We need a pan-tilt turret that carries a set of long-range sensors for coast and border watch. It sits on masts and roofs, pans without end, and tilts from 10 degrees below the horizon to straight up, at 90 deg/s on both axes and up to full speed in a quarter of a second. The payload is 15 kg with its windows: a 180 mm telescope (tube 188 mm across, 345 long), a daylight zoom camera and a thermal camera (both 100 mm square, up to 390 long), and a laser rangefinder (80 x 64 x 130). They get swapped in the field, so don't count on perfect balance. All four must look at the same spot and stay within 0.2 mrad of each other over the tilt range. They arrive up to 5 mrad out of line with each other, so we need to correct that.

It lives outside in salt air, -20 to +55 C, IP65, and works in a 30 m/s wind. Both cameras must keep seeing through rain and spray, and the telescope's window mustn't fog. The site gives 48 V DC and 1300 W for a second at most, through MIL-DTL-38999 plugs: shell 15 for power, shell 11 for signals. The mast plate has eight M10 on a 340 mm circle. With the head level, keep it inside 900 wide, 600 deep and 850 high, and under 120 kg. It goes up in slings, so each side needs something to lift by that takes 500 N.

We'll build about 40 a year. I want the build cost without sensors under 30,000 euros, and no more than 10,000 spent on tooling before the first one ships. How and where the pieces get made is up to you.

# The design

## What the axes have to hold and move

Full speed is 1.57 rad/s, so a quarter of a second means 6.3 rad/s². I estimate the head at 41.5 kg and 1.5 kg m² about its tilt axis. A geared rotor adds about 4 (0.0004 × 101²), so tilting up to speed takes 35 N m. A 30 m/s wind puts 115 N on the face; 100 mm above the axis that is 12 N m. Trim weights bring the balance to about 10 mm: 4 N m. If a swapped payload is fully unbalanced at the face, add 15 × 9.81 × 0.245 = 36 N m, and 6 to speed it up. Elevation therefore needs 51 N m in normal use and 93 N m at worst with the head level. Azimuth turns about 11.5 kg m² with its rotor, so it needs 72 N m.

## A yoke, not a side arm

A head hung on one arm would save an arm, but its centre lies 290 mm from that arm's face: 407 N × 0.29 m = 118 N m, always, on one bearing. Two pods on either side of a column balance, but put a rotating shaft between sensors that must agree to 0.2 mrad. I take one box between two arms, on a crossbeam.

The sensors set its width. The cameras' feet are 146 mm long each and the telescope's spread 216; with gaps of 10 and 9 that makes 527 on a 528 mm bench, and 570 over the walls. The telescope already needs the height, so the rangefinder stands above the zoom camera. The head's farthest corner is 291 mm from the tilt axis, which lies 596 above the floor. That leaves at least 40 mm over the beam's cap.

## Hollow gear drives that share one motor

Direct drive has no backlash, but elevation would have to hold 52 N m standing still. Scaled by diameter squared times length from an 85 x 13 motor of 1.43 N m, a 140 mm motor would be about 170 mm long. The arm and its cover offer 116. A worm gear is cheap, but has backlash and blocks the middle, where the cables go.

So both axes get a strain-wave set and the same frameless motor. With the flexspline held the ratio is 101, and 1.43 × 101 × 0.75 gives 108 N m in azimuth, rated at 107, through a size 32 set that takes 333 at peak. Elevation has a size 25 set, which limits it to 67 rated and 157 peak. 90 deg/s is 1515 rpm at the motor. Housing, rotor shaft, bearings, brake and encoder are the same on both axes, which serves the cost aim at 80 modules a year. The bearings' outer rings slide in their aluminium seats with 0.02 mm of play, but -20 C takes 0.024, so the seats must be bored wider. The brake's 3 N m holds about 300 N m at the output.

## One bearing under the yoke

A crossed-roller ring, 160 x 220 x 25, takes weight and overturning together; two spaced ball bearings would need more height. The wind's 115 N acts 0.52 m above it, 60 N m, and an unbalanced payload adds 36. Bearing seat and gear pilot are bored in one chucking of the azimuth housing. At -20 C that aluminium seat shrinks 0.10 mm more than the steel ring, which has 0.02 of play; the added preload and drag must be worked out, and the fit set to suit. The drive, boards and slip ring hang below, in a can that ends 149 mm under the flange's top.

That sets the pedestal: two laser-cut steel rings and eight posts of 33.7 mm pipe, welded. A closed drum would hide the connectors; here a hand reaches between the posts, which stand 92 mm apart.

## Carrying the head from both sides

The left trunnion runs in the gear unit's own bearing, the right one in a matched pair of 61812. Letting the right side float would avoid heat stress, but then one arm takes all side load and the right encoder's gap wanders. I locate it. A 20 K difference over 580 mm is 0.27 mm, and the yoke yields by an estimated 1 mm per 1000 N, so that costs about 270 N plus build error.

Limit switches trip 1 degree past each end, and a steel lever meets polyurethane buffers at 6 degrees.

## Plate and bar instead of castings

Patterns for beam, arms, covers and housing would use up the 10,000 euros, so I cast none of them. The mass limit asks for aluminium in yoke and head. The crossbeam is milled from 6061 plate, 55 thick, with cable bays in its underside; bonded 2.5 mm covers close the wings into boxes. The arms are 54 thick and pocketed.

The head from one block would start at 0.57 × 0.49 × 0.296 m, or 223 kg. It is welded from five plates instead, 12 mm thick (the floor 14 at its pads), most of them pocketed first. The rim and both trunnion seats are milled after welding, the second seat located on the first.

## Keeping four lines of sight together

The welded floor is pocketed to a 3 mm skin and is no optical reference. A 14 mm bench stands on six pads near the walls. The telescope is the datum. Each other sensor turns on a dowel at its front foot; jack screws and an eccentric set the rear one. Over the cameras' 100 mm between feet, 0.8 mm gives 8 mrad each way, set from above with the lid off.

## Rain, fog and cables

One wiper shaft sits 108 mm from the middle of both camera windows, so one blade sweeps both. Its spring pulls 22 N, 5.4 mm from the hinge: 1.4 N at the blade, 83 mm out. Both camera windows and the telescope's are heated, and a desiccant cassette dries the nitrogen inside.

Most static joints have 2 mm cord in 1.55 mm grooves, squeezed 22%; lip seals close the turning ones. Endless pan needs a slip ring, with its cables in a 27 mm bore tube. Tilt covers only 100 degrees, so a loop in the right arm does the job of a second slip ring.

## Bought parts

Gear sets, bearings, motors, brakes, encoders, slip ring, connectors, lifting eyes, wiper motor, windows and sensors are bought.

## Putting it together and getting back in

The azimuth unit takes its hub and bearing from above and its drive from below, is closed by its can and bolted to the pedestal. Skirt, crossbeam and arms, with their lifting eyes, follow. The head is held between the arms, and drive and support trunnion go in from outside. Bench, sensors and electronics tray are then lowered in from above, and the desiccator ahead of the telescope, whose tube overhangs it by 3 mm. Lid, rear hatch and arm covers come off for service.

## Check against the brief

- Size: met. 816 of 900 wide over bulge and handle, 522 of 600 deep over wiper and valves, 753 of 850 high with the head level.
- Mass: met on estimate. I budgeted 88 kg; adding up the pieces gives about 101 of 120. To be weighed.
- Payload: the 15 kg are met; the listed sensors and windows come to 14 kg. A thermal camera of the full 390 mm is met too: the gyro behind it stands close to the hatch and leaves 397, where 15 mm further forward it would leave only 382. The desiccator keeps 5 mm from the longer camera's side, because at full correction the camera's back swings out by 2. Swapping the zoom camera, which sits under the rangefinder and the tray, is to be tested. If it won't tilt out, the rangefinder's portals, now screwed from under the bench, must unscrew from above.
- Speed and acceleration: met on the figures above. The unbalanced case uses 93 of 157 N m peak, azimuth 72 of 333.
- Range: met. The stops stand outside it, at -16 and 96 degrees, and the slip ring lets pan run on.
- Power: to be tested. At both torque peaks the motors deliver about 1030 W and the payload draws 130, which leaves only 140 for losses, so the servo boards must cap their joint current. The brief's worst moves, with the head tilted up in the wind, need (127 + 72) × 1.57 / 0.75 = 417 W at the motors.
- Correction of 5 mrad: met, 8.
- Staying within 0.2 mrad: estimated under 0.1, to be tested.
- IP65, salt air, temperature, rain and fogging: to be tested. The hottest chips are estimated at 135 C of 150.
- Wind: the drive torque is met with the head level. Tilted up, the head shows the wind more area, 0.49 m high instead of 0.3, or 188 N; even at its edge, 0.245 m out, that makes 93 - 12 + 46 = 127 of 157 N m. That and the sway, estimated at 33 Hz, are to be tested.
- Lifting: met. Each arm has an M10 eye in its top, rated at 230 kg, where the whole turret weighs about 101. All of that on one eye shears its 17 mm of thread in the arm at about 4 MPa. The handles would not do: they are sized for 500 N a side, but the turret's own weight takes 495 on average and a little more on the elevation drive's side, which leaves no reserve for a jerk. They also sit below the centre of mass, so the turret could roll over in its slings. They only steady it, and are marked so. A spreader beam comes with the turret: its two 300 mm slings hang 634 apart, like the eyes, and stay off the head. Before shipping, each eye is proof-loaded in its arm with 2000 N, twice the turret's weight.
- Mast plate: met, with eight 11 mm holes on 340. Plugs: the shells match, but a post stands partly in front of the power socket, 66 mm from the can's flat, so room for its plug and cable is to be tested; if it is short, the socket must move sideways, clear of the post.
- Cost: not costed. Both the build's 30,000 euros and the 10,000 for tooling, fixtures included, have to be worked out before release. Shared motor modules, stock plate and pipe, and no patterns serve it.

Trade-offs I accept: the telescope's window is heated but not wiped, and the rangefinder's is neither. Fuses are reached only with the unit off its pedestal. The beam's covers stay on for good, so cables are drawn through. Gear pilots are finished to their measured mates. The wiper arm does not stay up when lifted. The surge diode can let through up to 87 V, more than plainer converters bear, so all converters are types that stand 100 V. A mast needs its own lightning arrester as well, to keep the bulk of a strike off the diode: one for 48 V DC comes with the turret, to be wired into the supply line on the mast. The arrester and the spreader beam are loose kit and not in the model; nor are the marks on the handles.

design.py (build123d, millimetres) builds the pieces and their assembly, and ends with product, the parts list, where each made piece names the folder of its shop programs. Its other words: bodies: what moves as one, the first standing still; joins: how the copies of a body hold; joints: a tree, each at 0 in the pose drawn; after: joints that move first; holds_by: the pair that keeps a setting, or hand, or load; stops: copies that meet at the end of a range; couples: gears, screws, belts and cables; springs: their two ends; cables: drawn only; order: each copy with the way it comes from, and how far; show: about six seconds of the product at work; stands: false if it is held, hung or bolted down; mounted: what a wall, door or bench holds; yearly: how many are made in a year; spec: the ratings, loads, sizes and flows of such a product; drives: what moves each axis; tools: tool points with their payload; unit: two parts of one bought reducer or screw. Part 1 of 5:

FILE: design.py
"""Multi-sensor pan-tilt optical turret: a box head in a U-shaped yoke, on a hollow strain-wave drive in an open pedestal."""
import math
from functools import cache

from build123d import *


# ---------------------------------------------------------------- standards
PITCH = {3: 0.5, 4: 0.7, 5: 0.8, 6: 1.0, 8: 1.25, 10: 1.5, 12: 1.75, 16: 2.0}  # ISO 261 coarse
TAP_DRILL = {3: 2.5, 4: 3.3, 5: 4.2, 6: 5.0, 8: 6.8, 10: 8.5, 12: 10.2, 16: 14.0}
CLEAR = {3: 3.4, 4: 4.5, 5: 5.5, 6: 6.6, 8: 9.0, 10: 11.0}  # ISO 273 medium
CBORE = {3: 6.0, 4: 8.0, 5: 9.5, 6: 11.0, 8: 14.0}
CAP_HEAD = {3: 5.5, 4: 7.0, 5: 8.5, 6: 10.0, 8: 13.0, 10: 16.0}  # ISO 4762
KEY = {3: 2.5, 4: 3, 5: 4, 6: 5, 8: 6, 10: 8}
LEAD = 0.5  # lead-in chamfer of seats and spigots
SLIP = 0.05  # play of a pilot, off the spigot
SNUG = 0.02  # play of a pilot that centres a gear, a scale or a stop, finished to suit its measured mate
PRESS, BEARING_FIT = 0.06, 0.01  # interference on a ground shaft: of hubs that carry torque, and of bearing rings (k5)
CLAMP_GAP = 0.2  # a clamp ring stands this far off its seat, so that it presses the bearing
CORD, GROOVE_W, GROOVE_D = 2.0, 2.5, 1.55  # cord seals, squeezed 22%
POCKET_R = 8.5  # corners of pockets, for a 16 cutter


def ring_of(count, diameter, start=0.0):
    """Points evenly spaced on a circle."""
    return [polar(diameter / 2, start + 360 * k / count) for k in range(count)]


def polar(radius, degrees):
    return radius * math.cos(math.radians(degrees)), radius * math.sin(math.radians(degrees))


def both(*points):
    """Each point and its mirror image across x = 0."""
    return [(side * x, y) for x, y in points for side in (1, -1)]


def four(*points):
    """Each point in all four quadrants."""
    return [(sx * x, sy * y) for x, y in points for sx in (1, -1) for sy in (1, -1)]


# ---------------------------------------------------------------- pedestal
BASE_TURN = -13.5  # the stow lug stands this far left of the line of sight
RING_D, TOP_RING_D, RING_BORE = 374, 378, 286
BASE_RING_T, TOP_RING_T, POST_L = 6, 8, 139
POST_D, POST_WALL, POST_CIRCLE = 33.7, 3.2, 328
POSTS = ring_of(8, POST_CIRCLE)
BOLT_CIRCLE = 340
FOOT_BOLTS = ring_of(8, BOLT_CIRCLE, 22.5)
EARTH_Z, EARTH_WALL = 68, 5  # the heavy wall gives the earth screw its thread
FLANGE_Z, FLANGE_T = BASE_RING_T + POST_L + TOP_RING_T, 15
FLANGE_TOP = FLANGE_Z + FLANGE_T
COLLAR_SCREWS = ring_of(8, 258)
LUG_R, LUG_BASE, LUG_POST, LUG_H = 172, (57, 18, 8), 16, 28
LUG_SCREWS, LUG_WASHER_T, LUG_BLEND = both((24, 3), (15.5, -3)), 1.2, 1

# ---------------------------------------------------------------- azimuth housing and can; sections are (radius, height, chamfer)
DRUM_R, DRUM_BORE_R, DRUM_DROP = 118, 104, 79
LIP_R, NECK_R, NECK_Z, NECK_FILLET, COLLAR_H, LIP_T = 149, 141, 0.5, 5, 20, 5.5
MAIN_BORE, MAIN_D, MAIN_W = 160, 220, 25  # crossed-roller ring RB16025
MAIN_Z = FLANGE_TOP + COLLAR_H - MAIN_W
MAIN_SEAT_R = (MAIN_D + SNUG) / 2  # the outer ring slides in and is clamped
AZ_PILOT_R, AZ_LEDGE = 92, -26
HOUSING = [(DRUM_BORE_R, -DRUM_DROP, 1), (DRUM_R, -DRUM_DROP, 0.8), (DRUM_R, 0), (NECK_R + NECK_FILLET, 0), (NECK_R + NECK_FILLET, COLLAR_H - LIP_T),
           (LIP_R, COLLAR_H - LIP_T), (LIP_R, COLLAR_H, LEAD), (MAIN_SEAT_R, COLLAR_H, LEAD), (MAIN_SEAT_R, COLLAR_H - MAIN_W), (103, COLLAR_H - MAIN_W, LEAD),
           (103, AZ_LEDGE + 10), (AZ_PILOT_R, AZ_LEDGE + 10, LEAD), (AZ_PILOT_R, AZ_LEDGE, LEAD), (DRUM_BORE_R, AZ_LEDGE)]
CAN_Z = FLANGE_TOP - DRUM_DROP
CAN_R, CAN_BORE_R, CAN_H, CAN_FLANGE_T, CAN_SPIGOT, CAN_FLOOR = 102, 97, 70, 7, 8, 3.5
CAN_GROOVE = (DRUM_BORE_R - GROOVE_D, 2.5, 5.2)  # root radius, from, to: O-ring 204 x 2
CAN = [(0, -CAN_H), (CAN_R, -CAN_H, 1), (CAN_R, -CAN_FLANGE_T), (DRUM_R, -CAN_FLANGE_T, 0.8), (DRUM_R, 0, 0.8), (DRUM_BORE_R - SLIP, 0), (DRUM_BORE_R - SLIP, CAN_SPIGOT, LEAD), (0, CAN_SPIGOT)]
CAN_SCREWS = ring_of(12, 222)
FLAT_Y, FLAT_H, FLAT_WALL = 81, 36, 9
SUMP_Z = FLAT_H + 4 - CAN_H
SOCKET_Z = 18.5 - CAN_H
SOCKETS = {"Power": dict(x=-25, flange=31, holes=24.6, cap=29, tail=23), "Signal": dict(x=31, flange=26.2, holes=20.6, cap=23, tail=16)}  # MIL-DTL-38999 shells 15 and 11
SOCKET_FLANGE_T, SOCKET_TAIL, SOCKET_OUT, SOCKET_TAP = 2.5, 12, 21, 6
SOCKET_GASKET_T, SOCKET_LIFT = 1, 0.8  # free and squeezed
VENT_AT, VENT_D, VENT_PITCH, VENT_L, VENT_NUT = (20, 76), 12, 1.5, 11, (18, 6)  # a membrane vent in the floor evens out the pressure in drives and yoke

# ---------------------------------------------------------------- azimuth spindle
HUB_SEAL_R, HUB_TOP, HUB_PILOT_R, HUB_PILOT_H, TUBE_R, TUBE_BORE_R = 87.5, 37, 60, 8, 15, 13.5
AZ_GEAR = dict(flange=71, flange_t=4, cup=41, cup_h=36, spline=55, spline_z=(18, 38), wave_z=22, screw=5, flange_circle=132, spline_circle=100)  # size 32 hat set
EL_GEAR = dict(flange=55, flange_t=3, cup=31, cup_h=31, spline=42.5, spline_z=(19, 33), wave_z=20, screw=4, flange_circle=102, spline_circle=77)  # size 25 hat set
RATIO = 101  # a 100:1 set with the flexspline held
GEAR_HOLES = dict(flange=12, spline=8)  # all 12 holes of the flexspline, and every other one of the 16 in the circular spline
GEAR_RIM, CLAMP_PILOT_R, CLAMP_PILOT_H = 3, 63, 4  # the rim that centres the flexspline; the bore of the hub that centres the inner clamp
AZ_Z = FLANGE_TOP + AZ_LEDGE + 4  # the face that carries the flexspline
SPLINE_SEAT = AZ_Z + AZ_GEAR["spline_z"][1] - MAIN_Z
HUB = [(CLAMP_PILOT_R, CLAMP_GAP, LEAD), ((MAIN_BORE + BEARING_FIT) / 2, CLAMP_GAP, LEAD), ((MAIN_BORE + BEARING_FIT) / 2, MAIN_W), (HUB_SEAL_R, MAIN_W, LEAD), (HUB_SEAL_R, HUB_TOP, 1), (HUB_PILOT_R - SLIP / 2, HUB_TOP),
       (HUB_PILOT_R - SLIP / 2, HUB_TOP + HUB_PILOT_H, LEAD), (TUBE_R, HUB_TOP + HUB_PILOT_H, LEAD), (TUBE_R, SPLINE_SEAT + 10, LEAD), (43, SPLINE_SEAT + 10), (43, SPLINE_SEAT),
       (AZ_GEAR["spline"] + SNUG / 2, SPLINE_SEAT), (AZ_GEAR["spline"] + SNUG / 2, SPLINE_SEAT - 3, LEAD), (CLAMP_PILOT_R, SPLINE_SEAT - 3)]
BEAM_BOLTS, HUB_DOWEL = ring_of(8, 144, 22.5), [polar(72, 90)]
HUB_PIN = (6, 24)  # diameter and length: the pilot centres the crossbeam, and this diamond pin only clocks it
AZ_RING = (78.5, 86.5, 3)  # absolute encoder ring, on a spigot of the inner clamp: radii, thickness
INNER_CLAMP_T, INNER_CLAMP_SCREWS = 6, ring_of(16, 140)
INNER_CLAMP = [(AZ_RING[0] - 3, -AZ_RING[2], 0.3), (AZ_RING[0] - SNUG / 2, -AZ_RING[2], 0.3), (AZ_RING[0] - SNUG / 2, 0), (AZ_RING[1], 0, LEAD), (AZ_RING[1], INNER_CLAMP_T, LEAD), (CLAMP_PILOT_R - SNUG / 2, INNER_CLAMP_T),
               (CLAMP_PILOT_R - SNUG / 2, INNER_CLAMP_T + CLAMP_PILOT_H, LEAD), (CLAMP_PILOT_R - 3, INNER_CLAMP_T + CLAMP_PILOT_H, LEAD), (CLAMP_PILOT_R - 3, 0, LEAD), (AZ_RING[0] - 3, 0)]
OUTER_CLAMP_R, OUTER_CLAMP_T, OUTER_CLAMP_SINK, OUTER_CLAMP_SCREWS = 130, 13, 5.5, ring_of(16, 244, 11.25)  # half the bearing's width thick, with 16 screws, as a split ring of 220 needs
AZ_SEAL = (175, 200, 7)
OUTER_CLAMP = [(97.5, 0), (MAIN_D / 2 - LEAD, 0), (MAIN_D / 2, CLAMP_GAP), (OUTER_CLAMP_R, CLAMP_GAP, LEAD), (OUTER_CLAMP_R, OUTER_CLAMP_T, 1), (AZ_SEAL[1] / 2, OUTER_CLAMP_T, LEAD), (AZ_SEAL[1] / 2, 1), (97.5, 1)]
CLAMP_SEAL_R, SKIRT_SEAL_R = 116, 81  # O-rings 230 x 2 under the outer clamp, and 160 x 2 on both sides of the skirt
SKIRT_Z, SKIRT_T, SKIRT_DROP = MAIN_Z + HUB_TOP, 5, 11
SKIRT = [(HUB_PILOT_R, 0, LEAD), (139, 0), (139, -SKIRT_DROP, LEAD), (LIP_R, -SKIRT_DROP, LEAD), (LIP_R, SKIRT_T, LEAD), (HUB_PILOT_R, SKIRT_T, LEAD)]
SKIRT_RELIEF = (AZ_SEAL[1] / 2 - 4, OUTER_CLAMP_R + 4, 0, MAIN_W + OUTER_CLAMP_T + 1 - HUB_TOP)  # over the outer clamp: radii, from, to
READ_HEAD, READ_HEAD_SCREWS = (14, 30, 7), [(0, 11), (0, -11)]
AZ_HEADS_AT = [(82.5, 90), (82.5, 270)]  # radius, angle: the mean of two heads opposite each other is free of the run-out of the ring
AZ_CABLE_HOLE = polar(82.5, 112)
TUBE_L = 143  # the bore tube hangs from its collar, bonded with retaining compound
AZ_TUBE = [(TUBE_BORE_R, 2, 0.8), (TUBE_R + 2, 2, LEAD), (TUBE_R + 2, 0), (TUBE_R - SLIP, 0), (TUBE_R - SLIP, -TUBE_L, 0.3), (TUBE_BORE_R, -TUBE_L, 0.3)]

# ---------------------------------------------------------------- motor module of both drives, z toward the output
PLATE_T, MOTOR_PILOT_R, MOTOR_PILOT_H = 10, 45, 2
ROTOR_BEARING = (40, 52, 7)  # 6808
ROTOR_SEAT_R = ROTOR_BEARING[1] / 2 + 0.01  # both outer rings slide in, so that the aluminium leaves them free in the cold: the front one is clamped, the rear one rides on a wave spring
JOURNAL_R = (ROTOR_BEARING[0] + BEARING_FIT) / 2
FRONT_BEARING_Z, REAR_BEARING_Z, REAR_SEAT_Z, MOTOR_BACK = -8.5, -43, -44, -46
STATOR_R, STATOR_BORE_R, STATOR_Z, WINDING_Z = 42.5, 30.5, (-30, -17), (-35, -12)
ROTOR_BORE_R, ROTOR_R, ROTOR_Z = 26, 30, (-31, -16)
BRAKE_R, BRAKE_Z, ENCODER_Z, SHAFT_END, SHAFT_NOSE = 38, -62, -69, -70, 26
# The front bearing takes the gear's thrust both ways: the wave generator holds its inner ring against the shaft's shoulder, and a retainer its outer ring in the plate.
WAVE_SEAT_Z, RETAINER_Z, RETAINER_R, RETAINER_SCREWS = FRONT_BEARING_Z + ROTOR_BEARING[2], -11, 38, ring_of(4, 66)
RETAINER = [(23.5, RETAINER_Z, 0.3), (RETAINER_R, RETAINER_Z, 0.3), (RETAINER_R, MOTOR_PILOT_H - PLATE_T - CLAMP_GAP), (ROTOR_SEAT_R + LEAD, MOTOR_PILOT_H - PLATE_T - CLAMP_GAP),
            (ROTOR_SEAT_R, FRONT_BEARING_Z), (23.5, FRONT_BEARING_Z)]
SHAFT_BORE_R, WAVE_BORE_R, ENCODER_BORE_R = 15.75, 19, 18
MOTOR_R, MOTOR_FLANGE_R, MOTOR_FLANGE_T, MOTOR_FLAT = 47, 56, 5, 47.5  # the board carrier passes the flange at its two flats
MOTOR_SCREWS, BRAKE_SCREWS, ENCODER_SCREWS = ring_of(4, 103, 45), ring_of(3, 68, 90), ring_of(3, 68, 30)
MOTOR_LEAD_Z = -33.5
PLATE_CENTRE = [(23.5, 0, LEAD), (23.5, FRONT_BEARING_Z + 7), (ROTOR_SEAT_R, FRONT_BEARING_Z + 7), (ROTOR_SEAT_R, MOTOR_PILOT_H - PLATE_T, LEAD), (MOTOR_PILOT_R, MOTOR_PILOT_H - PLATE_T), (MOTOR_PILOT_R, -PLATE_T, LEAD)]
AZ_PLATE = PLATE_CENTRE + [(DRUM_BORE_R - 0.5, -PLATE_T, LEAD), (DRUM_BORE_R - 0.5, -4, LEAD), (AZ_PILOT_R - SNUG / 2, -4), (AZ_PILOT_R - SNUG / 2, 0, LEAD), (AZ_GEAR["flange"] + GEAR_RIM, 0),
                           (AZ_GEAR["flange"] + GEAR_RIM, GEAR_RIM, LEAD), (AZ_GEAR["flange"] + SNUG / 2, GEAR_RIM, LEAD), (AZ_GEAR["flange"] + SNUG / 2, 0)]
AZ_PLATE_SCREWS = ring_of(8, 194, 22.5)
HUB_BORE_R, HUB_FLANGE_R = 58, 70  # seat in the arms, and the flange on it
HUB_SCREW_R = 64
HUB_SCREWS = ring_of(8, 2 * HUB_SCREW_R)
EL_PLATE = PLATE_CENTRE + [(HUB_FLANGE_R, -PLATE_T, LEAD), (HUB_FLANGE_R, 0, LEAD), (HUB_BORE_R - SLIP / 2, 0), (HUB_BORE_R - SLIP / 2, 5, LEAD), (EL_GEAR["flange"] + SNUG / 2, 5, LEAD), (EL_GEAR["flange"] + SNUG / 2, 0)]
MOTOR_HOUSING = [(23.5, MOTOR_BACK, LEAD), (MOTOR_R, MOTOR_BACK, 1), (MOTOR_R, -PLATE_T - MOTOR_FLANGE_T), (MOTOR_FLANGE_R, -PLATE_T - MOTOR_FLANGE_T, LEAD), (MOTOR_FLANGE_R, -PLATE_T, LEAD),
                 (MOTOR_PILOT_R - SLIP / 2, -PLATE_T), (MOTOR_PILOT_R - SLIP / 2, MOTOR_PILOT_H - PLATE_T - 0.2, LEAD), (STATOR_R + SLIP / 2, MOTOR_PILOT_H - PLATE_T - 0.2, LEAD), (STATOR_R + SLIP / 2, STATOR_Z[0]),
                 (41.5, STATOR_Z[0]), (41.5, REAR_SEAT_Z + 7), (ROTOR_SEAT_R, REAR_SEAT_Z + 7, LEAD), (ROTOR_SEAT_R, REAR_SEAT_Z), (23.5, REAR_SEAT_Z)]
ROTOR_SHAFT = [(SHAFT_BORE_R, SHAFT_END, LEAD), (ENCODER_BORE_R - SLIP / 2, SHAFT_END, LEAD), (ENCODER_BORE_R - SLIP / 2, BRAKE_Z), (WAVE_BORE_R + PRESS / 2, BRAKE_Z, 0.3), (WAVE_BORE_R + PRESS / 2, MOTOR_BACK),
               (JOURNAL_R, MOTOR_BACK, 0.3), (JOURNAL_R, REAR_BEARING_Z + 7), (22, REAR_BEARING_Z + 7), (22, ROTOR_Z[0]), (ROTOR_BORE_R - SLIP / 2, ROTOR_Z[0], LEAD), (ROTOR_BORE_R - SLIP / 2, ROTOR_Z[1]),
               (28, ROTOR_Z[1]), (28, ROTOR_Z[1] + 3, LEAD), (22, ROTOR_Z[1] + 3), (22, FRONT_BEARING_Z), (JOURNAL_R, FRONT_BEARING_Z), (JOURNAL_R, WAVE_SEAT_Z - CLAMP_GAP, 0.3), (WAVE_BORE_R + PRESS / 2, WAVE_SEAT_Z - CLAMP_GAP),
               (WAVE_BORE_R + PRESS / 2, SHAFT_NOSE, LEAD), (SHAFT_BORE_R, SHAFT_NOSE, LEAD)]
DUMP, DUMP_EAR, DUMP_SCREWS, DUMP_TAP = (14, 27, 15), 2.5, [(9.9, -9.15), (-9.9, 9.15)], 6.5  # the 25 W housing of a braking resistor, its leads along y
AZ_DUMP_AT, EL_DUMP_AT = (75, 62), (-52, -296)  # radius and angle under the azimuth plate; in the foot of the left arm

# ---------------------------------------------------------------- board carrier and slip ring in the can
CARRIER_T, CARRIER_BEND, CARRIER_X, CARRIER_FOOT, CARRIER_W, CARRIER_H = 2, 3, 51, 67, 96, 109
CARRIER_SCREWS = four((60, 24))
CARRIER_BOARD_Z = 54  # middle of the boards above the carrier's underside
SLIP_RING_R, SLIP_RING_H, SLIP_COLLAR_H, SLIP_RING_SCREWS = 44, 34, 10, ring_of(3, 70, 90)
SLIP_SOCKET, SLIP_SOCKET_Z = (16, 7, 6), 26  # Micro-D 9 for the data lead, at the back of the stator
GROMMET_R, GROMMET_HOLE, GROMMET_T = 6, 8, 1.5  # the stator floats on three soft grommets, so that the bore tube alone centres it
BOARD, BOARD_HOLES, STANDOFF_L = (90, 80, 1.6), four((40, 35)), 8
# Keyed sockets at the boards' edges: the way that each faces, in degrees, and its place along the edge.
POWER_PLUGS = {"inlet": (0, -19.5), "slip ring": (0, -1.5), "azimuth": (0, 14.5), "run": (0, 25.5), "stop loop": (180, -18)}
SERVO_PLUGS = {"supply": (180, 21), "resistor": (180, 5.5), "read head": (180, -10), "bus": (180, -23.5), "motor": (0, 20), "brake": (0, 4), "encoder": (0, -12)}
CONTROL_PLUGS = {"supply": (0, -10), "read head": (90, 0), "upper limit": (90, -22), "lower limit": (90, 22)}
HEAD_PLUGS = {"supply": (0, 17), "wiper": (0, -23), "left end": (0, -13), "right end": (0, -2), "rangefinder": (270, -22), "switch": (270, -9), "park": (270, 1), "thermal heater": (270, 12),
              "large heater": (270, 22), "zoom": (90, -22), "gyro": (90, -6), "telescope": (90, 10), "thermal": (90, 22), "fan": (180, -15), "zoom heater": (180, 0)}

# ---------------------------------------------------------------- crossbeam
BEAM_Z, BEAM_H = SKIRT_Z + SKIRT_T, 55
BEAM_MID_X, BEAM_MID_Y = 135, 155
ARM_X, ARM_T, ARM_R = 290, 54, 95
BEAM_END = ARM_X + ARM_T
TAPER = (BEAM_MID_Y - ARM_R) / (BEAM_END - BEAM_MID_X)
SEAT_Z, END_RISE = 40, 18  # the arms' seats, and how far the underside climbs under them
SHOULDER_X, SHOULDER_DROP, SHOULDER_R = 137, 13.5, 5
PANEL_W, PANEL_Z, PANEL_PROUD, PANEL_BEVEL = 242, 14, 2, 1.8
PANEL_POCKET, PANEL_PITCH, PANEL_POCKET_Z, PANEL_POCKET_D = 22.5, 34.2, 35.5, 3
PANEL_HOLES = both((52, 24), (52, 49))
TICK = (1.5, 10, 6.5, 0.5)  # azimuth index: width, length, height of its middle, depth
WING_POCKET, WING_POCKET_X, WING_POCKET_Z = (120, 27, 8), 210.5, 21.5
STOW_HOLES = four((270, 20))
WELL_R, WELL_FLOOR, CAP_SEAL_R = 113, 10, 118
BAY_X, BAY_INSET, BAY_CEILING, BAY_DEEP, BAY_DEEP_X = (157, 280), 17, 36, 50, 260  # cable bays in the underside
DUCT_W, DUCT_X, BAY_LAND, BAY_RECESS = 46, (102, 293), 9, 2.8
BAY_EDGE_SCREWS = [(x, round(BEAM_MID_Y - TAPER * (x - BEAM_MID_X) - BAY_INSET + BAY_LAND / 2, 1)) for x in (196, 240)]
BAY_SCREWS = [(x, side * y) for x, y in ((152.5, 60), (152.5, 125), *BAY_EDGE_SCREWS, (284.5, 42), (284.5, 92)) for side in (1, -1)]
BAY_COVER_T = 2.5  # the rest of the recess takes the bond line
BAY_COVER_Z = BAY_RECESS - BAY_COVER_T
RISER_TILT, RISER_L, FOOT_SEAL = 45, 40.5, (38, 52, 10)  # slanted cable holes from each seat into its duct, and the seal round them
ARM_BOLTS = [(s, side * y) for s, y in ((14, 60), (39, 38), (39, 80)) for side in (1, -1)]  # from the arm's inner face, and across
ARM_DOWELS = [(14, 85), (14, -85)]  # a round dowel at the rear locates each arm, and a diamond pin at the front clocks it
ARM_PIN = (8, 20)  # diameter and length of both
DIAMOND_LAND, DIAMOND_WAIST = 0.2, 0.75  # shares of a diamond pin's diameter
DIAMOND_PLAY, DIAMOND_PRESS = 0.03, 0.02  # the play comes off its lands; its p6 shank is pressed in, and keeps them from turning
ARM_BOLT_Z = 26
CORNER_BAY, WELL_WALL, DUCT_RIB = (133, 145, 49), 16, 96  # lightening pockets round the well, in the underside of the middle block
CAP_R, CAP_T, CAP_NOTCH, CAP_NOTCH_D = 129, 5, 8, 2.5
CAP_SCREWS = ring_of(16, 250, 11.25)
JUNCTION, JUNCTION_Y, JUNCTION_SCREWS, JUNCTION_TAP = (70, 18, 18), 92, both((31, 0)), 6.2

# ---------------------------------------------------------------- handles: x from the beam's end, y up from the beam's underside
LEG = [(0, END_RISE), (7, END_RISE), (31, -7.5), (48, -7.5), (48, 15), (35, 15), (11, 38), (0, 38)]
LEG_T, HANDLE_L, BAR_W, BAR_H, LEG_SCREW_Z, LEG_SEAT = 18, 140, 14, 22.5, 28.5, 9
LEG_Y = HANDLE_L / 2 - LEG_T / 2
BAR_Z = LEG[3][1] + BAR_H / 2

# ---------------------------------------------------------------- arms and covers: y up from the elevation axis, z outward
AXIS_Z = 596
ARM_L = AXIS_Z - BEAM_Z - SEAT_Z
TOE_H, TOE_R, ARM_EDGE = 10, 7, 1.2
RIM, FOOT_H, BOSS_Z, SHELF_Z, SKIN = 14, 27, 43, 13, 5
BOSS_R, ARM_BOARD_Y, BAY_BOTTOM = 72, -190, -262
EL_SEAL, EL_SEAL_Z, SEAL_LIP_R = (100, 115, 9), 2, 51  # its lip points at the head and the weather, so the trunnion enters from its back
ARM_STOW_HOLES = both((28, 72 - ARM_L)) + [(0, 33 - ARM_L)]
EYE_L, EYE_COLLAR, EYE_RING = 17, (12.5, 6), (17.5, 5)  # M10 lifting eye: thread; radius and height of its collar; radii of its ring
EYE_SPOT, EYE_TAP = (28, 1.5), 18  # its seat in the arm's round top: diameter and depth; thread
CABLE_HOLES, CABLE_HOLE_D, CABLE_HOLE_Z = (-11.5, 11.5), 20, 24
TIE_RISE, TIE_OFFSET = CABLE_HOLE_Z - SHELF_Z, 11  # a tie mount holds its cables this high, and this far from its screw
ARM_TIE, HEAD_TIE = (CABLE_HOLES[0], FOOT_H + 28 - ARM_L), (0, 126)  # their screws
SCREW_INSET, SCREW_PITCH, SEAL_INSET, FOOT_INSET = 5, 46.5, 11.5, 7
COVER_SCREWS = both(*[(ARM_R - SCREW_INSET, FOOT_INSET - ARM_L + k * SCREW_PITCH) for k in range(8)], *[polar(ARM_R - SCREW_INSET, a) for a in (30, 78)], (25, FOOT_INSET - ARM_L))
FLUTE_W, COVER_FLANGE, COVER_EDGE, COVER_SKIN = 11, 9.5, 1.5, 3.5
LEFT_COVER_H, BULGE_H, BULGE_Y, BULGE_SAG = 38, 66, -110, 13
PAD_H, PAD_W, PAD_Y = 50, 120, -262
RIGHT_COVER_H, RIGHT_FOOT_H, RIGHT_STEP_Y = 28, 21, -248

# ---------------------------------------------------------------- trunnions and support bearing, z outward from the arm's inner face
EDGE = 0.8  # chamfer of the head's edges and of lead-ins
GAP, WALL = 5, 12  # between head and arm; plates of the head
TRUNNION_R, SPIGOT_R, SPIGOT_L = EL_SEAL[0] / 2, 25, 10
TRUNNION_SCREWS, TRUNNION_DOWEL, TRUNNION_SEAL_R = ring_of(8, 72, 22.5), [(0, 30)], 45  # O-ring 88 x 2
TRUNNION_SEAT_R, SEAT_SINK = 49, 1  # the seats are faced in line after welding
TRUNNION_BACK, TRUNNION_FACE = -GAP - SEAT_SINK, BOSS_Z - EL_GEAR["spline_z"][1]
SEAL_LEAD, GREASE_R, GREASE_Z = (2.75, 4.8), 21, -12  # ISO 6194-1 lead-in, 30 degrees; the pocket behind the gear
SPIGOT = [(SPIGOT_R - SLIP / 2, TRUNNION_BACK - SPIGOT_L, LEAD), (SPIGOT_R - SLIP / 2, TRUNNION_BACK), (TRUNNION_R - SEAL_LEAD[0], TRUNNION_BACK), (TRUNNION_R, TRUNNION_BACK + SEAL_LEAD[1])]
DRIVE_TRUNNION = [(0, TRUNNION_BACK - SPIGOT_L), *SPIGOT, (TRUNNION_R, TRUNNION_FACE + 2, 0.3), (EL_GEAR["spline"] + SLIP / 2, TRUNNION_FACE + 2, LEAD), (EL_GEAR["spline"] + SLIP / 2, TRUNNION_FACE),
                  (GREASE_R, TRUNNION_FACE, LEAD), (GREASE_R, GREASE_Z), (0, GREASE_Z)]
SUPPORT_BEARING, SUPPORT_Z, SUPPORT_END, SUPPORT_BORE_R = (60, 78, 10), 14, 31, 18  # two 61812, matched face to face
# The pair is clamped by its inner and its outer rings, so that both arms carry the head sideways and the read head keeps its gap; the yoke yields to heat.
# Sleeve and housing are finished to the pair's measured width.
SUPPORT_TOP, SUPPORT_RING_R, SUPPORT_LIP_R = SUPPORT_Z + 2 * SUPPORT_BEARING[2], (SUPPORT_BEARING[1] + SNUG) / 2, 37
SUPPORT_RETAINER_R, SUPPORT_RETAINER_Z, SUPPORT_RETAINER_SCREWS = 47, SUPPORT_Z - 3, ring_of(6, 85)
SUPPORT_RETAINER = [(SUPPORT_LIP_R, SUPPORT_RETAINER_Z, 0.3), (SUPPORT_RETAINER_R, SUPPORT_RETAINER_Z, 0.3), (SUPPORT_RETAINER_R, SUPPORT_Z), (SUPPORT_LIP_R, SUPPORT_Z)]
HOUSING_END, SLEEVE_END = SUPPORT_Z + CLAMP_GAP, SUPPORT_END + CLAMP_GAP
SUPPORT_SEAT_R = (SUPPORT_BEARING[0] + BEARING_FIT) / 2
SUPPORT_TRUNNION = [(SUPPORT_BORE_R, TRUNNION_BACK - SPIGOT_L, 1), *SPIGOT, (TRUNNION_R, TRUNNION_FACE, LEAD), (32.5, TRUNNION_FACE), (32.5, SUPPORT_Z), (SUPPORT_SEAT_R, SUPPORT_Z), (SUPPORT_SEAT_R, SUPPORT_END, LEAD), (SUPPORT_BORE_R, SUPPORT_END, LEAD)]
SUPPORT_FACE, SUPPORT_FLANGE_R, LEVER_Z, LEVER_T = BOSS_Z + 6, 75, 59, 6
BEARING_HOUSING = [(SUPPORT_RING_R, HOUSING_END, LEAD), (46, HOUSING_END, LEAD), (46, BOSS_Z - 7), (HUB_BORE_R - SLIP / 2, BOSS_Z - 7, LEAD), (HUB_BORE_R - SLIP / 2, BOSS_Z),
                   (SUPPORT_FLANGE_R, BOSS_Z, LEAD), (SUPPORT_FLANGE_R, SUPPORT_FACE, LEAD), (SUPPORT_LIP_R, SUPPORT_FACE, LEAD), (SUPPORT_LIP_R, SUPPORT_TOP), (SUPPORT_RING_R, SUPPORT_TOP)]
SLEEVE = [(SUPPORT_BORE_R, SLEEVE_END, LEAD), (30 - SNUG / 2, SLEEVE_END, LEAD), (30 - SNUG / 2, SUPPORT_TOP), (32.5, SUPPORT_TOP), (32.5, LEVER_Z, LEAD), (SUPPORT_BORE_R, LEVER_Z, 1)]
# From 90 deg/s the drive halts in 2.9 degrees, and the brake alone in 3.6, with their delays.
EL_RANGE, TRIP, OVERRUN = (-10, 90), 1, 6  # so far beyond each end of the range a limit switch trips, and the lever meets its buffer
LEVER_TURN, HALF_RANGE = sum(EL_RANGE) / 2, (EL_RANGE[1] - EL_RANGE[0]) / 2  # the finger points up at mid-range
LEVER_SCREWS, LEVER_DOWELS, LEVER_DOWEL_L = ring_of(6, 48, LEVER_TURN), ring_of(2, 48, LEVER_TURN + 30), 45  # the dowels keep the scale's zero through a blow on the stops
STOP_POSTS, STOP_R, BUFFER_R = HUB_SCREWS[::4], 6, 12
STOP_SPIGOT, STOP_COLLAR, STOP_H = (5, 5.5), (11, 2), LEVER_Z + LEVER_T + 1 - SUPPORT_FACE  # radius and length of each
STOP_POST = [(CLEAR[5] / 2, -STOP_SPIGOT[1]), (STOP_SPIGOT[0] - SNUG / 2, -STOP_SPIGOT[1], LEAD), (STOP_SPIGOT[0] - SNUG / 2, 0), (STOP_COLLAR[0], 0, 0.3), (*STOP_COLLAR, 0.3), (STOP_R, STOP_COLLAR[1]),
             (STOP_R, STOP_H, LEAD), (CLEAR[5] / 2, STOP_H)]
LIMIT, LIMIT_R, LIMIT_ANGLE, LIMIT_SCREWS = (10, 22, 9), 62.5, 67.5, [(0, 7.5), (0, -7.5)]  # the angle from straight down
LIMIT_TURNS = (LIMIT_ANGLE - 90, -LIMIT_ANGLE - 90)
FINGER_W = round(2 * (HUB_SCREW_R * math.cos(math.radians(HALF_RANGE + OVERRUN)) - BUFFER_R), 1)
LEVER_R, FINGER_R, FLAG_R, FLAG_ANGLE = 51, 62, 66, 2 * (LIMIT_ANGLE - HALF_RANGE - TRIP)
EL_RING, EL_HEAD_AT = (32.5 + SNUG / 2, 50, 2), (47, -90)
CABLE_SEAL_L, CABLE_SEAL_WALL, CABLE_SEAL_X, CABLE_SEAL_SQUEEZE, LOOP_R, LOOP_Z = 12, 3.5, 5, 0.5, 39, 75  # the head's cables are sealed in the trunnion, and wind in a loop over the lever

# ---------------------------------------------------------------- head: x across, y up from the elevation axis, z out of the face
HEAD_X, HEAD_Y, HEAD_BOTTOM, HEAD_TOP, LID_T = ARM_X - GAP, 245, -143, 153, 4
INSIDE_X, INSIDE_Y = HEAD_X - WALL, HEAD_Y - WALL
HEAD_SKIN, RIB = 3.5, 6
BIG, ZOOM, THERMAL, RANGER, WIPER = (155, 24), (-191, -57), (-35, -57), (-191, 96), (-113, 18)
BIG_GLASS, BIG_SEAT, BIG_CLEAR = (200, 8), 202, 196
BED = 0.4  # bezel and filter frame stand this far off their panes, which are bedded in silicone
BEZEL_T, BEZEL_SCREWS = 6, ring_of(8, 209)
BEZEL = [(99, BED), (BIG_GLASS[0] / 2 + BED, BED), (BIG_SEAT / 2, 0), (109.5, 0), (109.5, BEZEL_T, 0.6), (99, BEZEL_T, 0.6)]
PORT_D, PORT_LEAD, PORT_GLASS = 112, 1, (102, 6)
# The panes are stepped: each goes in from behind under its frame's lip, lies in 1 of silicone all round, and is backed by a retainer
PORT_STEP, PORT_SHOULDER_R, PORT_BED, PORT_SEAM = 2, 53.5, 1, 0.6
FRAME_R, FRAME_T, FRAME_SCREWS, FRAME_SEAL_R = 69, 3, ring_of(6, 130, 15), 59  # O-ring 116 x 2
FRAME_BORE_R, FRAME_BACK, PANE_RING_R, PANE_RING_T = PORT_SHOULDER_R + PORT_BED, -WALL - FRAME_T, 51, 2.5
FRAME = [(FRAME_BORE_R, FRAME_BACK, LEAD), (FRAME_R, FRAME_BACK, LEAD), (FRAME_R, -WALL), (PORT_D / 2 - SLIP, -WALL), (PORT_D / 2 - SLIP, 0, 0.3),
         (PORT_GLASS[0] / 2 + PORT_SEAM, 0, 0.3), (PORT_GLASS[0] / 2 + PORT_SEAM, -PORT_STEP), (FRAME_BORE_R, -PORT_STEP)]
PANE_RETAINER = [(PANE_RING_R, FRAME_BACK - PANE_RING_T, LEAD), (FRAME_R, FRAME_BACK - PANE_RING_T, LEAD), (FRAME_R, FRAME_BACK), (FRAME_BORE_R - SLIP, FRAME_BACK),
                 (FRAME_BORE_R - SLIP, -PORT_GLASS[1] - BED, LEAD), (PANE_RING_R, -PORT_GLASS[1] - BED, LEAD)]
# Glass is heated all over, by a clear conductive layer; germanium conducts well enough for a foil outside its aperture. Radii, and the angle of the thermostat
HEATERS, HEATER_T, THERMOSTAT = {"Large": (0, 97.5, 150), "Zoom": (0, 50.5, 180), "Thermal": (44, 50.5, 90)}, 0.4, (5, 12, 2.5)
BLUE_OPENING, BLUE_BEVEL, BLUE_LIP, BLUE_SEAT, BLUE_GLASS_T = (74, 60, 4.5), 3, 4, (84, 70, 5.5), 4
BLUE_FRAME, BLUE_SCREWS = (104, 78, 3), four((47, 30))
LID_INSET, LID_SEAL_INSET = 5, 9.5
LID_SCREWS = four(*[(x, HEAD_Y - LID_INSET) for x in (52, 156, 260)], *[(HEAD_X - LID_INSET, y) for y in (70, 210)])
HATCH, HATCH_COVER, HATCH_Y = (440, 220), (480, 260, 3), (HEAD_TOP + HEAD_BOTTOM) / 2
HATCH_SCREWS = [(x, y + HATCH_Y) for x, y in four((45, 124), (135, 124), (225, 124), (234, 45))]
PURGE_AT, BREATHER_AT = (-256, 100), (256, 100)  # the breather keeps the head within 3.5 kPa of the air outside, and lets the purge gas out
FLOOR_T, FLOOR_SKIN, PAD_T, PAD_R = 12, 3, 14, 7
PADS = [(x, side * y) for x, y in ((-257, 150), (257, 120), (44, 196)) for side in (1, -1)]  # along the walls, where the floor is stiff
BENCH_DOWELS, BENCH_DOWEL_DEEP = both((257, 137)), 7  # the first stands in a slot
BENCH, BENCH_Z = (528, 410, 14), HEAD_BOTTOM + PAD_T  # the lines of sight part by under 0.1 mrad over the elevation; first mode 60 Hz
BENCH_TOP = BENCH_Z + BENCH[2]
SCOPE_R, SCOPE_Y, SCOPE_FEET, SCOPE_FOOT_DROP, SCOPE_SCREW_X = 94, (-150, 125), (-90, 90), 100, 45
RISER = (120, BIG[1] - SCOPE_FOOT_DROP - BENCH_TOP, 16)
RISER_FOOT, RISER_SCREW_X, RISER_DOWEL_X, RISER_SINK = (93, 108, 12), 101, -89, 21  # the feet reach out from under the tube: from, to, height
BAFFLE_L, BAFFLE_LAP = 93, 12
BAFFLE = [(96.5, 0, LEAD), (99, 0, LEAD), (99, -BAFFLE_L, LEAD), (SCOPE_R + SLIP, -BAFFLE_L, LEAD), (SCOPE_R + SLIP, BAFFLE_LAP - BAFFLE_L), (90, BAFFLE_LAP - BAFFLE_L), (90, BAFFLE_LAP + 2 - BAFFLE_L), (96.5, BAFFLE_LAP + 2 - BAFFLE_L)]
# The telescope is the datum. Each other sensor stands on two feet: the front one on a dowel and two washers, the rear one on two jack screws, which set its pitch,
# with an eccentric under one of its screws, which sets its yaw. Both reach 8 mrad each way, from above with the lid off; the foot screws lock them at 1 N m
FOOT_W, FOOT_T, FOOT_GAP, FOOT_SCREW_X, JACK_TO_SCREW, FOOT_SLOT = 24, 7, 1, 22, 10, (9, 7.2)
CAMERA_JACK_X, RANGER_JACK_X, CAMERA_FEET, RANGER_FEET = 55, 46, (-70, 30), (-190, -110)
ECCENTRIC, ECCENTRIC_STUB, THROW = (10, 6), (7.1, 2.5), 0.8  # across flats and height; diameter and length
CAMERA_HALF, CAMERA_FRONT = 50, -222
RANGER_BODY, RANGER_FRONT = (80, 64, 130), -221
PORTAL, PORTAL_LEG, PORTAL_BAR = (124, RANGER[1] - RANGER_BODY[1] / 2 - FOOT_T - FOOT_GAP - BENCH_TOP, 12), 10, 14
PORTAL_FOOT_X = (PORTAL[0] - PORTAL_LEG) / 2
TRAY, TRAY_Y, TRAY_Z = (104, 270, 3), 70, 64
TRAY_PORTAL_YS, TRAY_SCREW_X, TRAY_FOOT, TRAY_FOOT_X = (70, 190), 46, (73, 5), 68  # these portals lift out with the tray, to free the zoom camera; half length and height of their feet
TRAY_BOARD_Y, SWITCH_Y, FAN_Y = 60, -37, -102  # on the tray
SWITCH, SWITCH_SCREWS, FAN, FAN_SCREWS, GUARD_T = (84, 56, 22), both((47, 0)), (50, 15), [(20, 20), (-20, -20)], 2
GYRO, GYRO_AT, GYRO_SCREWS = (40, 40, 22), (-35, 195), both((25, 0))
DRYER, DRYER_AT, DRYER_SCREWS = (64, 44, 48), (42, 144), both((37, 0))  # just inside the hatch
WEIGHT, WEIGHT_Y, WEIGHT_XS, WEIGHT_SCREWS = (200, 36, 10), 133, (-110, 110), both((70, 0))

# ---------------------------------------------------------------- wiper: origin on the shaft in the face, the arm's first leg along -y
WIPER_TURN, WIPER_SWING, CRANK = -14.3, 76, 27
WIPER_SHAFT_R, WIPER_FLAT, WIPER_SHOULDER = 3, 2.5, 10
WIPER_HUB_R, WIPER_HUB_Z, TAIL_W, TAIL_L, TAIL_SLOT = 6.5, (3, 13), 9.2, 14, 5.6
HINGE, ANCHOR, HOOK = (-10, 10), (-11.5, 4.8), (-38, 10.5)  # pins across the arm: (y, z)
KNEE_Y, SHIN_L, WIPER_ARM_W, WIPER_ARM_T, WIPER_ARM_Z, WIPER_ARM_START = -59, 44, 11, 0.8, (7, 15), -7
BLADE_Y, BLADE_W, BLADE_TIP_W, BLADE_H = (30, -107), 9.5, 13, 6  # along the second leg
BLADE_PIN, BLADE_ROCK = (sum(BLADE_Y) / 2, 10), 1  # the blade rocks on a pin at its middle, so that it lies flat
SPRING_D, SPRING_WIRE, SPRING_COILS, SPRING_FREE = 5, 1, 19, 26  # inside its hooks; 22 N, 5.4 from the hinge, put 1.4 N on the blade
WIPER_LIFT, HUB_RELIEF = 30, (-6.3, 4, 1.2)  # the arm's heel stops in a groove across the hub: middle, width, depth
DOUBLER = (16, 14, 7.6, 3)  # under the knee, into both channels: length before and after it, width, thickness
BRACKET_R, BRACKET_L, NOSE_R, NOSE_L, CHAMBER_R, CHAMBER_Z, JOURNAL_D = 22, 16, 10, 8, 15, -5, 6.1

WIPER_SEAL, NOSE_GROOVE = (6, 12, 3), (NOSE_R - 1.15, 2, 4)  # O-ring 17 x 1.5
BRACKET = [(CHAMBER_R, -BRACKET_L, LEAD), (BRACKET_R, -BRACKET_L, LEAD), (BRACKET_R, 0, LEAD), (NOSE_R - SLIP / 2, 0), (NOSE_R - SLIP / 2, NOSE_L - 0.2, LEAD), (6, NOSE_L - 0.2, 0.3),
           (6, NOSE_L - 3.2), (JOURNAL_D / 2, NOSE_L - 3.2), (JOURNAL_D / 2, CHAMBER_Z), (CHAMBER_R, CHAMBER_Z)]
BRACKET_SCREWS = ring_of(4, 37, 45)
FLAG_Z, FLAG_HUB_R, FLAG_W, FLAG_L, MAGNET_R, HALL_Z = (-14, -7), 6, 5, 14.2, 11.5, -12
BACKSTOPS = [polar(12, -90 + side * (WIPER_SWING + 22.5)) for side in (1, -1)]


# ================================================================ shared features
def chamfered(section):
    """The corners of a section, with each third number turned into a chamfer."""
    corners = []
    for before, here, after in zip(section[-1:] + section[:-1], section, section[1:] + section[:1]):
        if len(here) == 2:
            corners.append(here)
            continue
        for other in (before, after):
            share = here[2] / math.dist(here[:2], other[:2])
            corners.append((here[0] + (other[0] - here[0]) * share, here[1] + (other[1] - here[1]) * share))
    return corners


def outline(corners, plane=Plane.XY):
    """A polygon as a sketch that faces along the plane's normal, whichever way its corners run."""
    turn = sum(a[0] * b[1] - b[0] * a[1] for a, b in zip(corners, corners[1:] + corners[:1]))
    with BuildSketch(plane) as sketch:
        Polygon(*(corners if turn > 0 else corners[::-1]), align=None)
    return sketch.sketch


def half_section(section):
    return outline(chamfered(section), Plane.XZ)


def band(inner, outer, low, high, edge=0.0):
    """The section of a plain ring."""
    return [(r, z, edge) if edge and r else (r, z) for r, z in ((inner, low), (outer, low), (outer, high), (inner, high))]


def level(z):
    return Plane.XY.offset(z)


def spots(points, z=0.0, under=False, frame=Location()):
    """Places on a face at height z, looking into it from above or from below."""
    return [frame * Pos(x, y, z) * Rot(180 * under, 0, 0) for x, y in points]


def moved(points, to, turn=0.0):
    """Points turned about their origin and set at another."""
    c, s = polar(1, turn)
    return [(to[0] + c * x - s * y, to[1] + s * x + c * y) for x, y in points]


@cache
def hole_tool(*steps):
    """The solid of a hole that runs down from z = 0, from the (diameter, depth) corners of its wall."""
    with BuildPart() as tool:
        revolve(outline([(0, 0), *[(d / 2, -depth) for d, depth in steps], *([(0, -steps[-1][1])] if steps[-1][0] else [])], Plane.XZ), Axis.Z)
    return tool.part


def holes(places, *steps):
    with Locations(*places):
        add(hole_tool(*steps), mode=Mode.SUBTRACT)


def drilled(places, d, depth):
    holes(places, (d, 0), (d, depth))


def tapped(places, size, depth):
    """Blind threads: the drill goes 2.5 pitches deeper and ends in its point."""
    core, floor = TAP_DRILL[size], depth + 2.5 * PITCH[size]
    holes(places, (size, 0), (size, depth), (core, depth), (core, floor), (0, floor + 0.18 * core))


def reamed(places, d, depth):
    """Blind dowel holes: the drill goes 1 deeper than the reamer."""
    holes(places, (d, 0), (d, depth), (d - 0.2, depth), (d - 0.2, depth + 1), (0, depth + 1 + 0.18 * (d - 0.2)))


def counterbored(places, size, sink, depth):
    holes(places, (CBORE[size], 0), (CBORE[size], sink), (CLEAR[size], sink), (CLEAR[size], depth))


def countersunk(places, size, depth):
    """For ISO 10642 heads."""
    head = 2.24 * size
    holes(places, (head, 0), (CLEAR[size], (head - CLEAR[size]) / 2), (CLEAR[size], depth))


def slab(width, height, radius=0.0, z=0.0, centres=((0, 0),)):
    """Rectangles, with round corners if they have a radius."""
    with BuildSketch(level(z)) as sketch:
        with Locations(*centres):
            RectangleRounded(width, height, radius) if radius else Rectangle(width, height)
    return sketch.sketch


def window(x0, x1, y0, y1, radius=POCKET_R, z=0.0):
    return slab(x1 - x0, y1 - y0, radius, z, [((x0 + x1) / 2, (y0 + y1) / 2)])


def sharp(sketch):
    """The vertices of a sketch at which its edges meet at an angle."""
    found = []
    for wire in sketch.wires():
        edges = wire.order_edges()
        for a, b in zip(edges, [*edges[1:], edges[0]]):
            if (a % 1).get_angle(b % 0) > 5:
                found.append(a @ 1)
    return [v for v in sketch.vertices() if any((Vector(v) - p).length < 1e-4 for p in found)]


def groove_for(path, z):
    """The cord groove along a closed outline."""
    with BuildSketch(level(z)) as sketch:
        add(path(-GROOVE_W / 2))
        add(path(GROOVE_W / 2), mode=Mode.SUBTRACT)
    return sketch.sketch


def ring_groove(radius, z):
    """The groove of an O-ring in a face."""
    with BuildSketch(level(z)) as sketch:
        Circle(radius + GROOVE_W / 2)
        Circle(radius - GROOVE_W / 2, mode=Mode.SUBTRACT)
    return sketch.sketch


def cord_along(path):
    """A spliced cord ring along a closed outline, its middle at z = 0."""
    wire = path(0).wire()
    with BuildPart() as cord:
        with BuildSketch(Plane(wire @ 0, z_dir=wire % 0)):
            Circle(CORD / 2)
        sweep(path=wire)
    return cord.part


# ================================================================ pedestal
def make_base_ring():
    with BuildPart() as ring:
        revolve(half_section(band(RING_BORE / 2, RING_D / 2, 0, BASE_RING_T)), Axis.Z)
        drilled(spots(FOOT_BOLTS, BASE_RING_T), CLEAR[10], BASE_RING_T)
        drilled(spots(POSTS, BASE_RING_T), 6, BASE_RING_T)  # vents of the posts
    return ring.part


def make_top_ring():
    with BuildPart() as ring:
        revolve(half_section(band(RING_BORE / 2, TOP_RING_D / 2, 0, TOP_RING_T)), Axis.Z)
        drilled(spots(FOOT_BOLTS, TOP_RING_T), 10, TOP_RING_T)  # M10
    return ring.part


@cache
def make_post():
    with BuildPart() as post:
        revolve(half_section(band(POST_D / 2 - POST_WALL, POST_D / 2, 0, POST_L)), Axis.Z)
    return post.part


EARTH_AT = Pos(POST_D / 2, 0, EARTH_Z) * Rot(0, 90, 0)


def make_earth_post():
    with BuildPart() as post:
        revolve(half_section(band(POST_D / 2 - EARTH_WALL, POST_D / 2, 0, POST_L)), Axis.Z)
        drilled([EARTH_AT], 5, 2 * EARTH_WALL)  # M5 for the earth lead
    return post.part


LUG_HOLES = moved(LUG_SCREWS, (0, -LUG_R))


def make_mounting_flange():
    """A ring of its own under the housing's collar, since the lathe swings 300"""
    with BuildPart() as flange:
        revolve(half_section([(DRUM_R + SLIP, 0), (RING_D / 2, 0), (RING_D / 2, FLANGE_T, 1), (DRUM_R + SLIP, FLANGE_T, 0.8)]), Axis.Z)
        drilled(spots(FOOT_BOLTS, FLANGE_T), CLEAR[10], FLANGE_T)
        drilled(spots(ring_of(8, BOLT_CIRCLE), FLANGE_T), 10.5, FLANGE_T)
        counterbored(spots(COLLAR_SCREWS, under=True), 6, 6.5, FLANGE_T)
        tapped(spots(LUG_HOLES, FLANGE_T), 4, 9.5)
    return flange.part


def make_stow_lug():
    with BuildPart() as lug:
        extrude(slab(*LUG_BASE[:2], 1), LUG_BASE[2])
        extrude(slab(LUG_POST, LUG_BASE[1]), LUG_H)
        chamfer(lug.edges().group_by(Axis.Z)[-1], LEAD)
        with BuildSketch(Plane.XZ):
            add(window(-LUG_POST / 2 - LUG_BLEND, LUG_POST / 2 + LUG_BLEND, 0, LUG_BASE[2] + LUG_BLEND, 0))
            with Locations(*both((LUG_POST / 2 + LUG_BLEND, LUG_BASE[2] + LUG_BLEND))):
                Circle(LUG_BLEND, mode=Mode.SUBTRACT)
        extrude(amount=LUG_BASE[1] / 2, both=True)
        drilled(spots(LUG_SCREWS, LUG_BASE[2]), CLEAR[4], LUG_BASE[2])
        tapped(spots([(0, 0)], LUG_H), 8, 14)  # takes the stow screw in transport
    return lug.part


# ================================================================ azimuth unit
COLLAR_THREADS = spots(COLLAR_SCREWS, under=True), 6, 13  # places, size, depth


def make_azimuth_housing():
    with BuildPart() as housing:
        revolve(half_section(HOUSING), Axis.Z)
        with BuildSketch(Plane.XZ):
            with Locations((NECK_R, NECK_Z)):
                RectangleRounded(30, COLLAR_H - LIP_T - NECK_Z, NECK_FILLET, align=Align.MIN)
        revolve(axis=Axis.Z, mode=Mode.SUBTRACT)
        extrude(ring_groove(CLAMP_SEAL_R, COLLAR_H), CLAMP_GAP - GROOVE_D, mode=Mode.SUBTRACT)
        tapped(spots(OUTER_CLAMP_SCREWS, COLLAR_H), 5, 10)
        tapped(*COLLAR_THREADS)
        tapped(spots(CAN_SCREWS, -DRUM_DROP, under=True), 4, 10.5)
        drilled(spots(AZ_PLATE_SCREWS, AZ_LEDGE, under=True), 5, 10)  # M5
    return housing.part


def socket_place(name):
    return Pos(SOCKETS[name]["x"], -FLAT_Y, SOCKET_Z) * Rot(90, 0, 0)


def socket_seat(name):
    return socket_place(name) * Pos(0, 0, SOCKET_LIFT)


def socket_screws(name):
    return four((SOCKETS[name]["holes"] / 2,) * 2)


def make_can():
    with BuildPart() as can:
        revolve(half_section(CAN), Axis.Z)
        revolve(half_section(band(CAN_GROOVE[0], DRUM_R, *CAN_GROOVE[1:])), Axis.Z, mode=Mode.SUBTRACT)
        extrude(window(-CAN_R, CAN_R, -CAN_R - 1, -FLAT_Y, 0, -CAN_H), FLAT_H, mode=Mode.SUBTRACT)
        drilled(spots([(0, 0)], CAN_SPIGOT), 2 * CAN_BORE_R, CAN_SPIGOT - SUMP_Z)
        with BuildSketch(level(CAN_FLOOR - CAN_H)) as sump:
            Circle(CAN_BORE_R)
            add(window(-CAN_R, CAN_R, -CAN_R, FLAT_WALL - FLAT_Y, 0), mode=Mode.SUBTRACT)
            fillet(sharp(sump.sketch_local), 11)
        extrude(amount=CAN_H, mode=Mode.SUBTRACT)
        drilled(spots(CAN_SCREWS), CLEAR[4], CAN_FLANGE_T)
        drilled(spots([VENT_AT], -CAN_H, under=True), VENT_D + 0.2, CAN_FLOOR)
        for name, socket in SOCKETS.items():
            drilled([socket_place(name)], socket["tail"] + 0.5, FLAT_WALL)
            tapped(spots(socket_screws(name), frame=socket_place(name)), 3, SOCKET_TAP)
    return can.part


def gear_screws(gear, where):
    return ring_of(GEAR_HOLES[where], gear[where + "_circle"])


HUB_THREADS = (spots(BEAM_BOLTS, HUB_TOP), 8, 12), (spots(INNER_CLAMP_SCREWS, CLAMP_GAP, under=True), 4, 8)  # places, size, depth
HUB_DOWEL_HOLE = spots(HUB_DOWEL, HUB_TOP), 6, 10
HUB_GEAR_HOLES = spots(gear_screws(AZ_GEAR, "spline"), HUB_TOP + HUB_PILOT_H), CLEAR[5], HUB_TOP + HUB_PILOT_H - SPLINE_SEAT


def make_hub():
    with BuildPart() as hub:
        revolve(half_section(HUB), Axis.Z)
        for pattern in HUB_THREADS:
            tapped(*pattern)
        reamed(*HUB_DOWEL_HOLE)
        drilled(*HUB_GEAR_HOLES)
    return hub.part


def make_inner_clamp():
    with BuildPart() as clamp:
        revolve(half_section(INNER_CLAMP), Axis.Z)
        countersunk(spots(INNER_CLAMP_SCREWS, under=True), 4, INNER_CLAMP_T)
    return clamp.part


def make_outer_clamp():
    with BuildPart() as clamp:
        revolve(half_section(OUTER_CLAMP), Axis.Z)
        counterbored(spots(OUTER_CLAMP_SCREWS, OUTER_CLAMP_T), 5, OUTER_CLAMP_SINK, OUTER_CLAMP_T)
    return clamp.part


def make_skirt():
    with BuildPart() as skirt:
        revolve(half_section(SKIRT), Axis.Z)
        revolve(half_section(band(*SKIRT_RELIEF)), Axis.Z, mode=Mode.SUBTRACT)
        extrude(ring_groove(SKIRT_SEAL_R, 0), GROOVE_D, mode=Mode.SUBTRACT)
        drilled(spots(BEAM_BOLTS, SKIRT_T), CLEAR[8], SKIRT_T)
        drilled(spots(HUB_DOWEL, SKIRT_T), CLEAR[6], SKIRT_T)
    return skirt.part


def make_azimuth_tube():
    with BuildPart() as tube:
        revolve(half_section(AZ_TUBE), Axis.Z)
    return tube.part


def head_screws(at):
    return moved(READ_HEAD_SCREWS, polar(*at), at[1])


AZ_PLATE_THREADS = {5: gear_screws(AZ_GEAR, "flange"), 4: MOTOR_SCREWS + CARRIER_SCREWS, 3: RETAINER_SCREWS + [p for head in AZ_HEADS_AT for p in head_screws(head)]}
AZ_PLATE_HOLES = {CLEAR[5]: AZ_PLATE_SCREWS, 10: [AZ_CABLE_HOLE]}
AZ_DUMP_SEAT = Rot(0, 0, AZ_DUMP_AT[1]) * Pos(AZ_DUMP_AT[0], 0, -PLATE_T) * Rot(180, 0, 0)
AZ_DUMP_THREADS = spots(DUMP_SCREWS, frame=AZ_DUMP_SEAT), 3, DUMP_TAP  # places, size, depth


def make_azimuth_plate():
    with BuildPart() as plate:
        revolve(half_section(AZ_PLATE), Axis.Z)
        for size, points in (AZ_PLATE_THREADS | AZ_PLATE_HOLES).items():
            drilled(spots(points), size, PLATE_T)
        tapped(*AZ_DUMP_THREADS)
    return plate.part


def make_elevation_plate():
    with BuildPart() as plate:
        revolve(half_section(EL_PLATE), Axis.Z)
        drilled(spots(gear_screws(EL_GEAR, "flange") + MOTOR_SCREWS), 4, PLATE_T)  # M4
        drilled(spots(RETAINER_SCREWS), 3, PLATE_T)  # M3
        drilled(spots(HUB_SCREWS), CLEAR[5], PLATE_T)
    return plate.part


@cache
def make_bearing_retainer():
    with BuildPart() as retainer:
        revolve(half_section(RETAINER), Axis.Z)
        countersunk(spots(RETAINER_SCREWS, RETAINER_Z, under=True), 3, -RETAINER_Z)
    return retainer.part


MOTOR_LEAD_AT = Pos(0, -MOTOR_R, MOTOR_LEAD_Z) * Rot(90, 0, 0)


@cache
def make_motor_housing():
    with BuildPart() as housing:
        revolve(half_section(MOTOR_HOUSING), Axis.Z)
        extrude(slab(2 * MOTOR_FLAT, 3 * MOTOR_FLANGE_R), MOTOR_BACK, mode=Mode.INTERSECT)
        drilled(spots(MOTOR_SCREWS, -PLATE_T), CLEAR[4], MOTOR_FLANGE_T)
        drilled(spots(BRAKE_SCREWS, MOTOR_BACK, under=True), 3, 9)  # M3
        drilled([MOTOR_LEAD_AT], 6, 7)
    return housing.part


@cache
def make_rotor_shaft():
    with BuildPart() as shaft:
        revolve(half_section(ROTOR_SHAFT), Axis.Z)
    return shaft.part


def carrier_side(side):
    """The inner face of a leg of the carrier, z outward."""
    return Location(Plane((side * (CARRIER_X - CARRIER_T), 0, CARRIER_BOARD_Z), x_dir=(0, side, 0), z_dir=(side, 0, 0)))
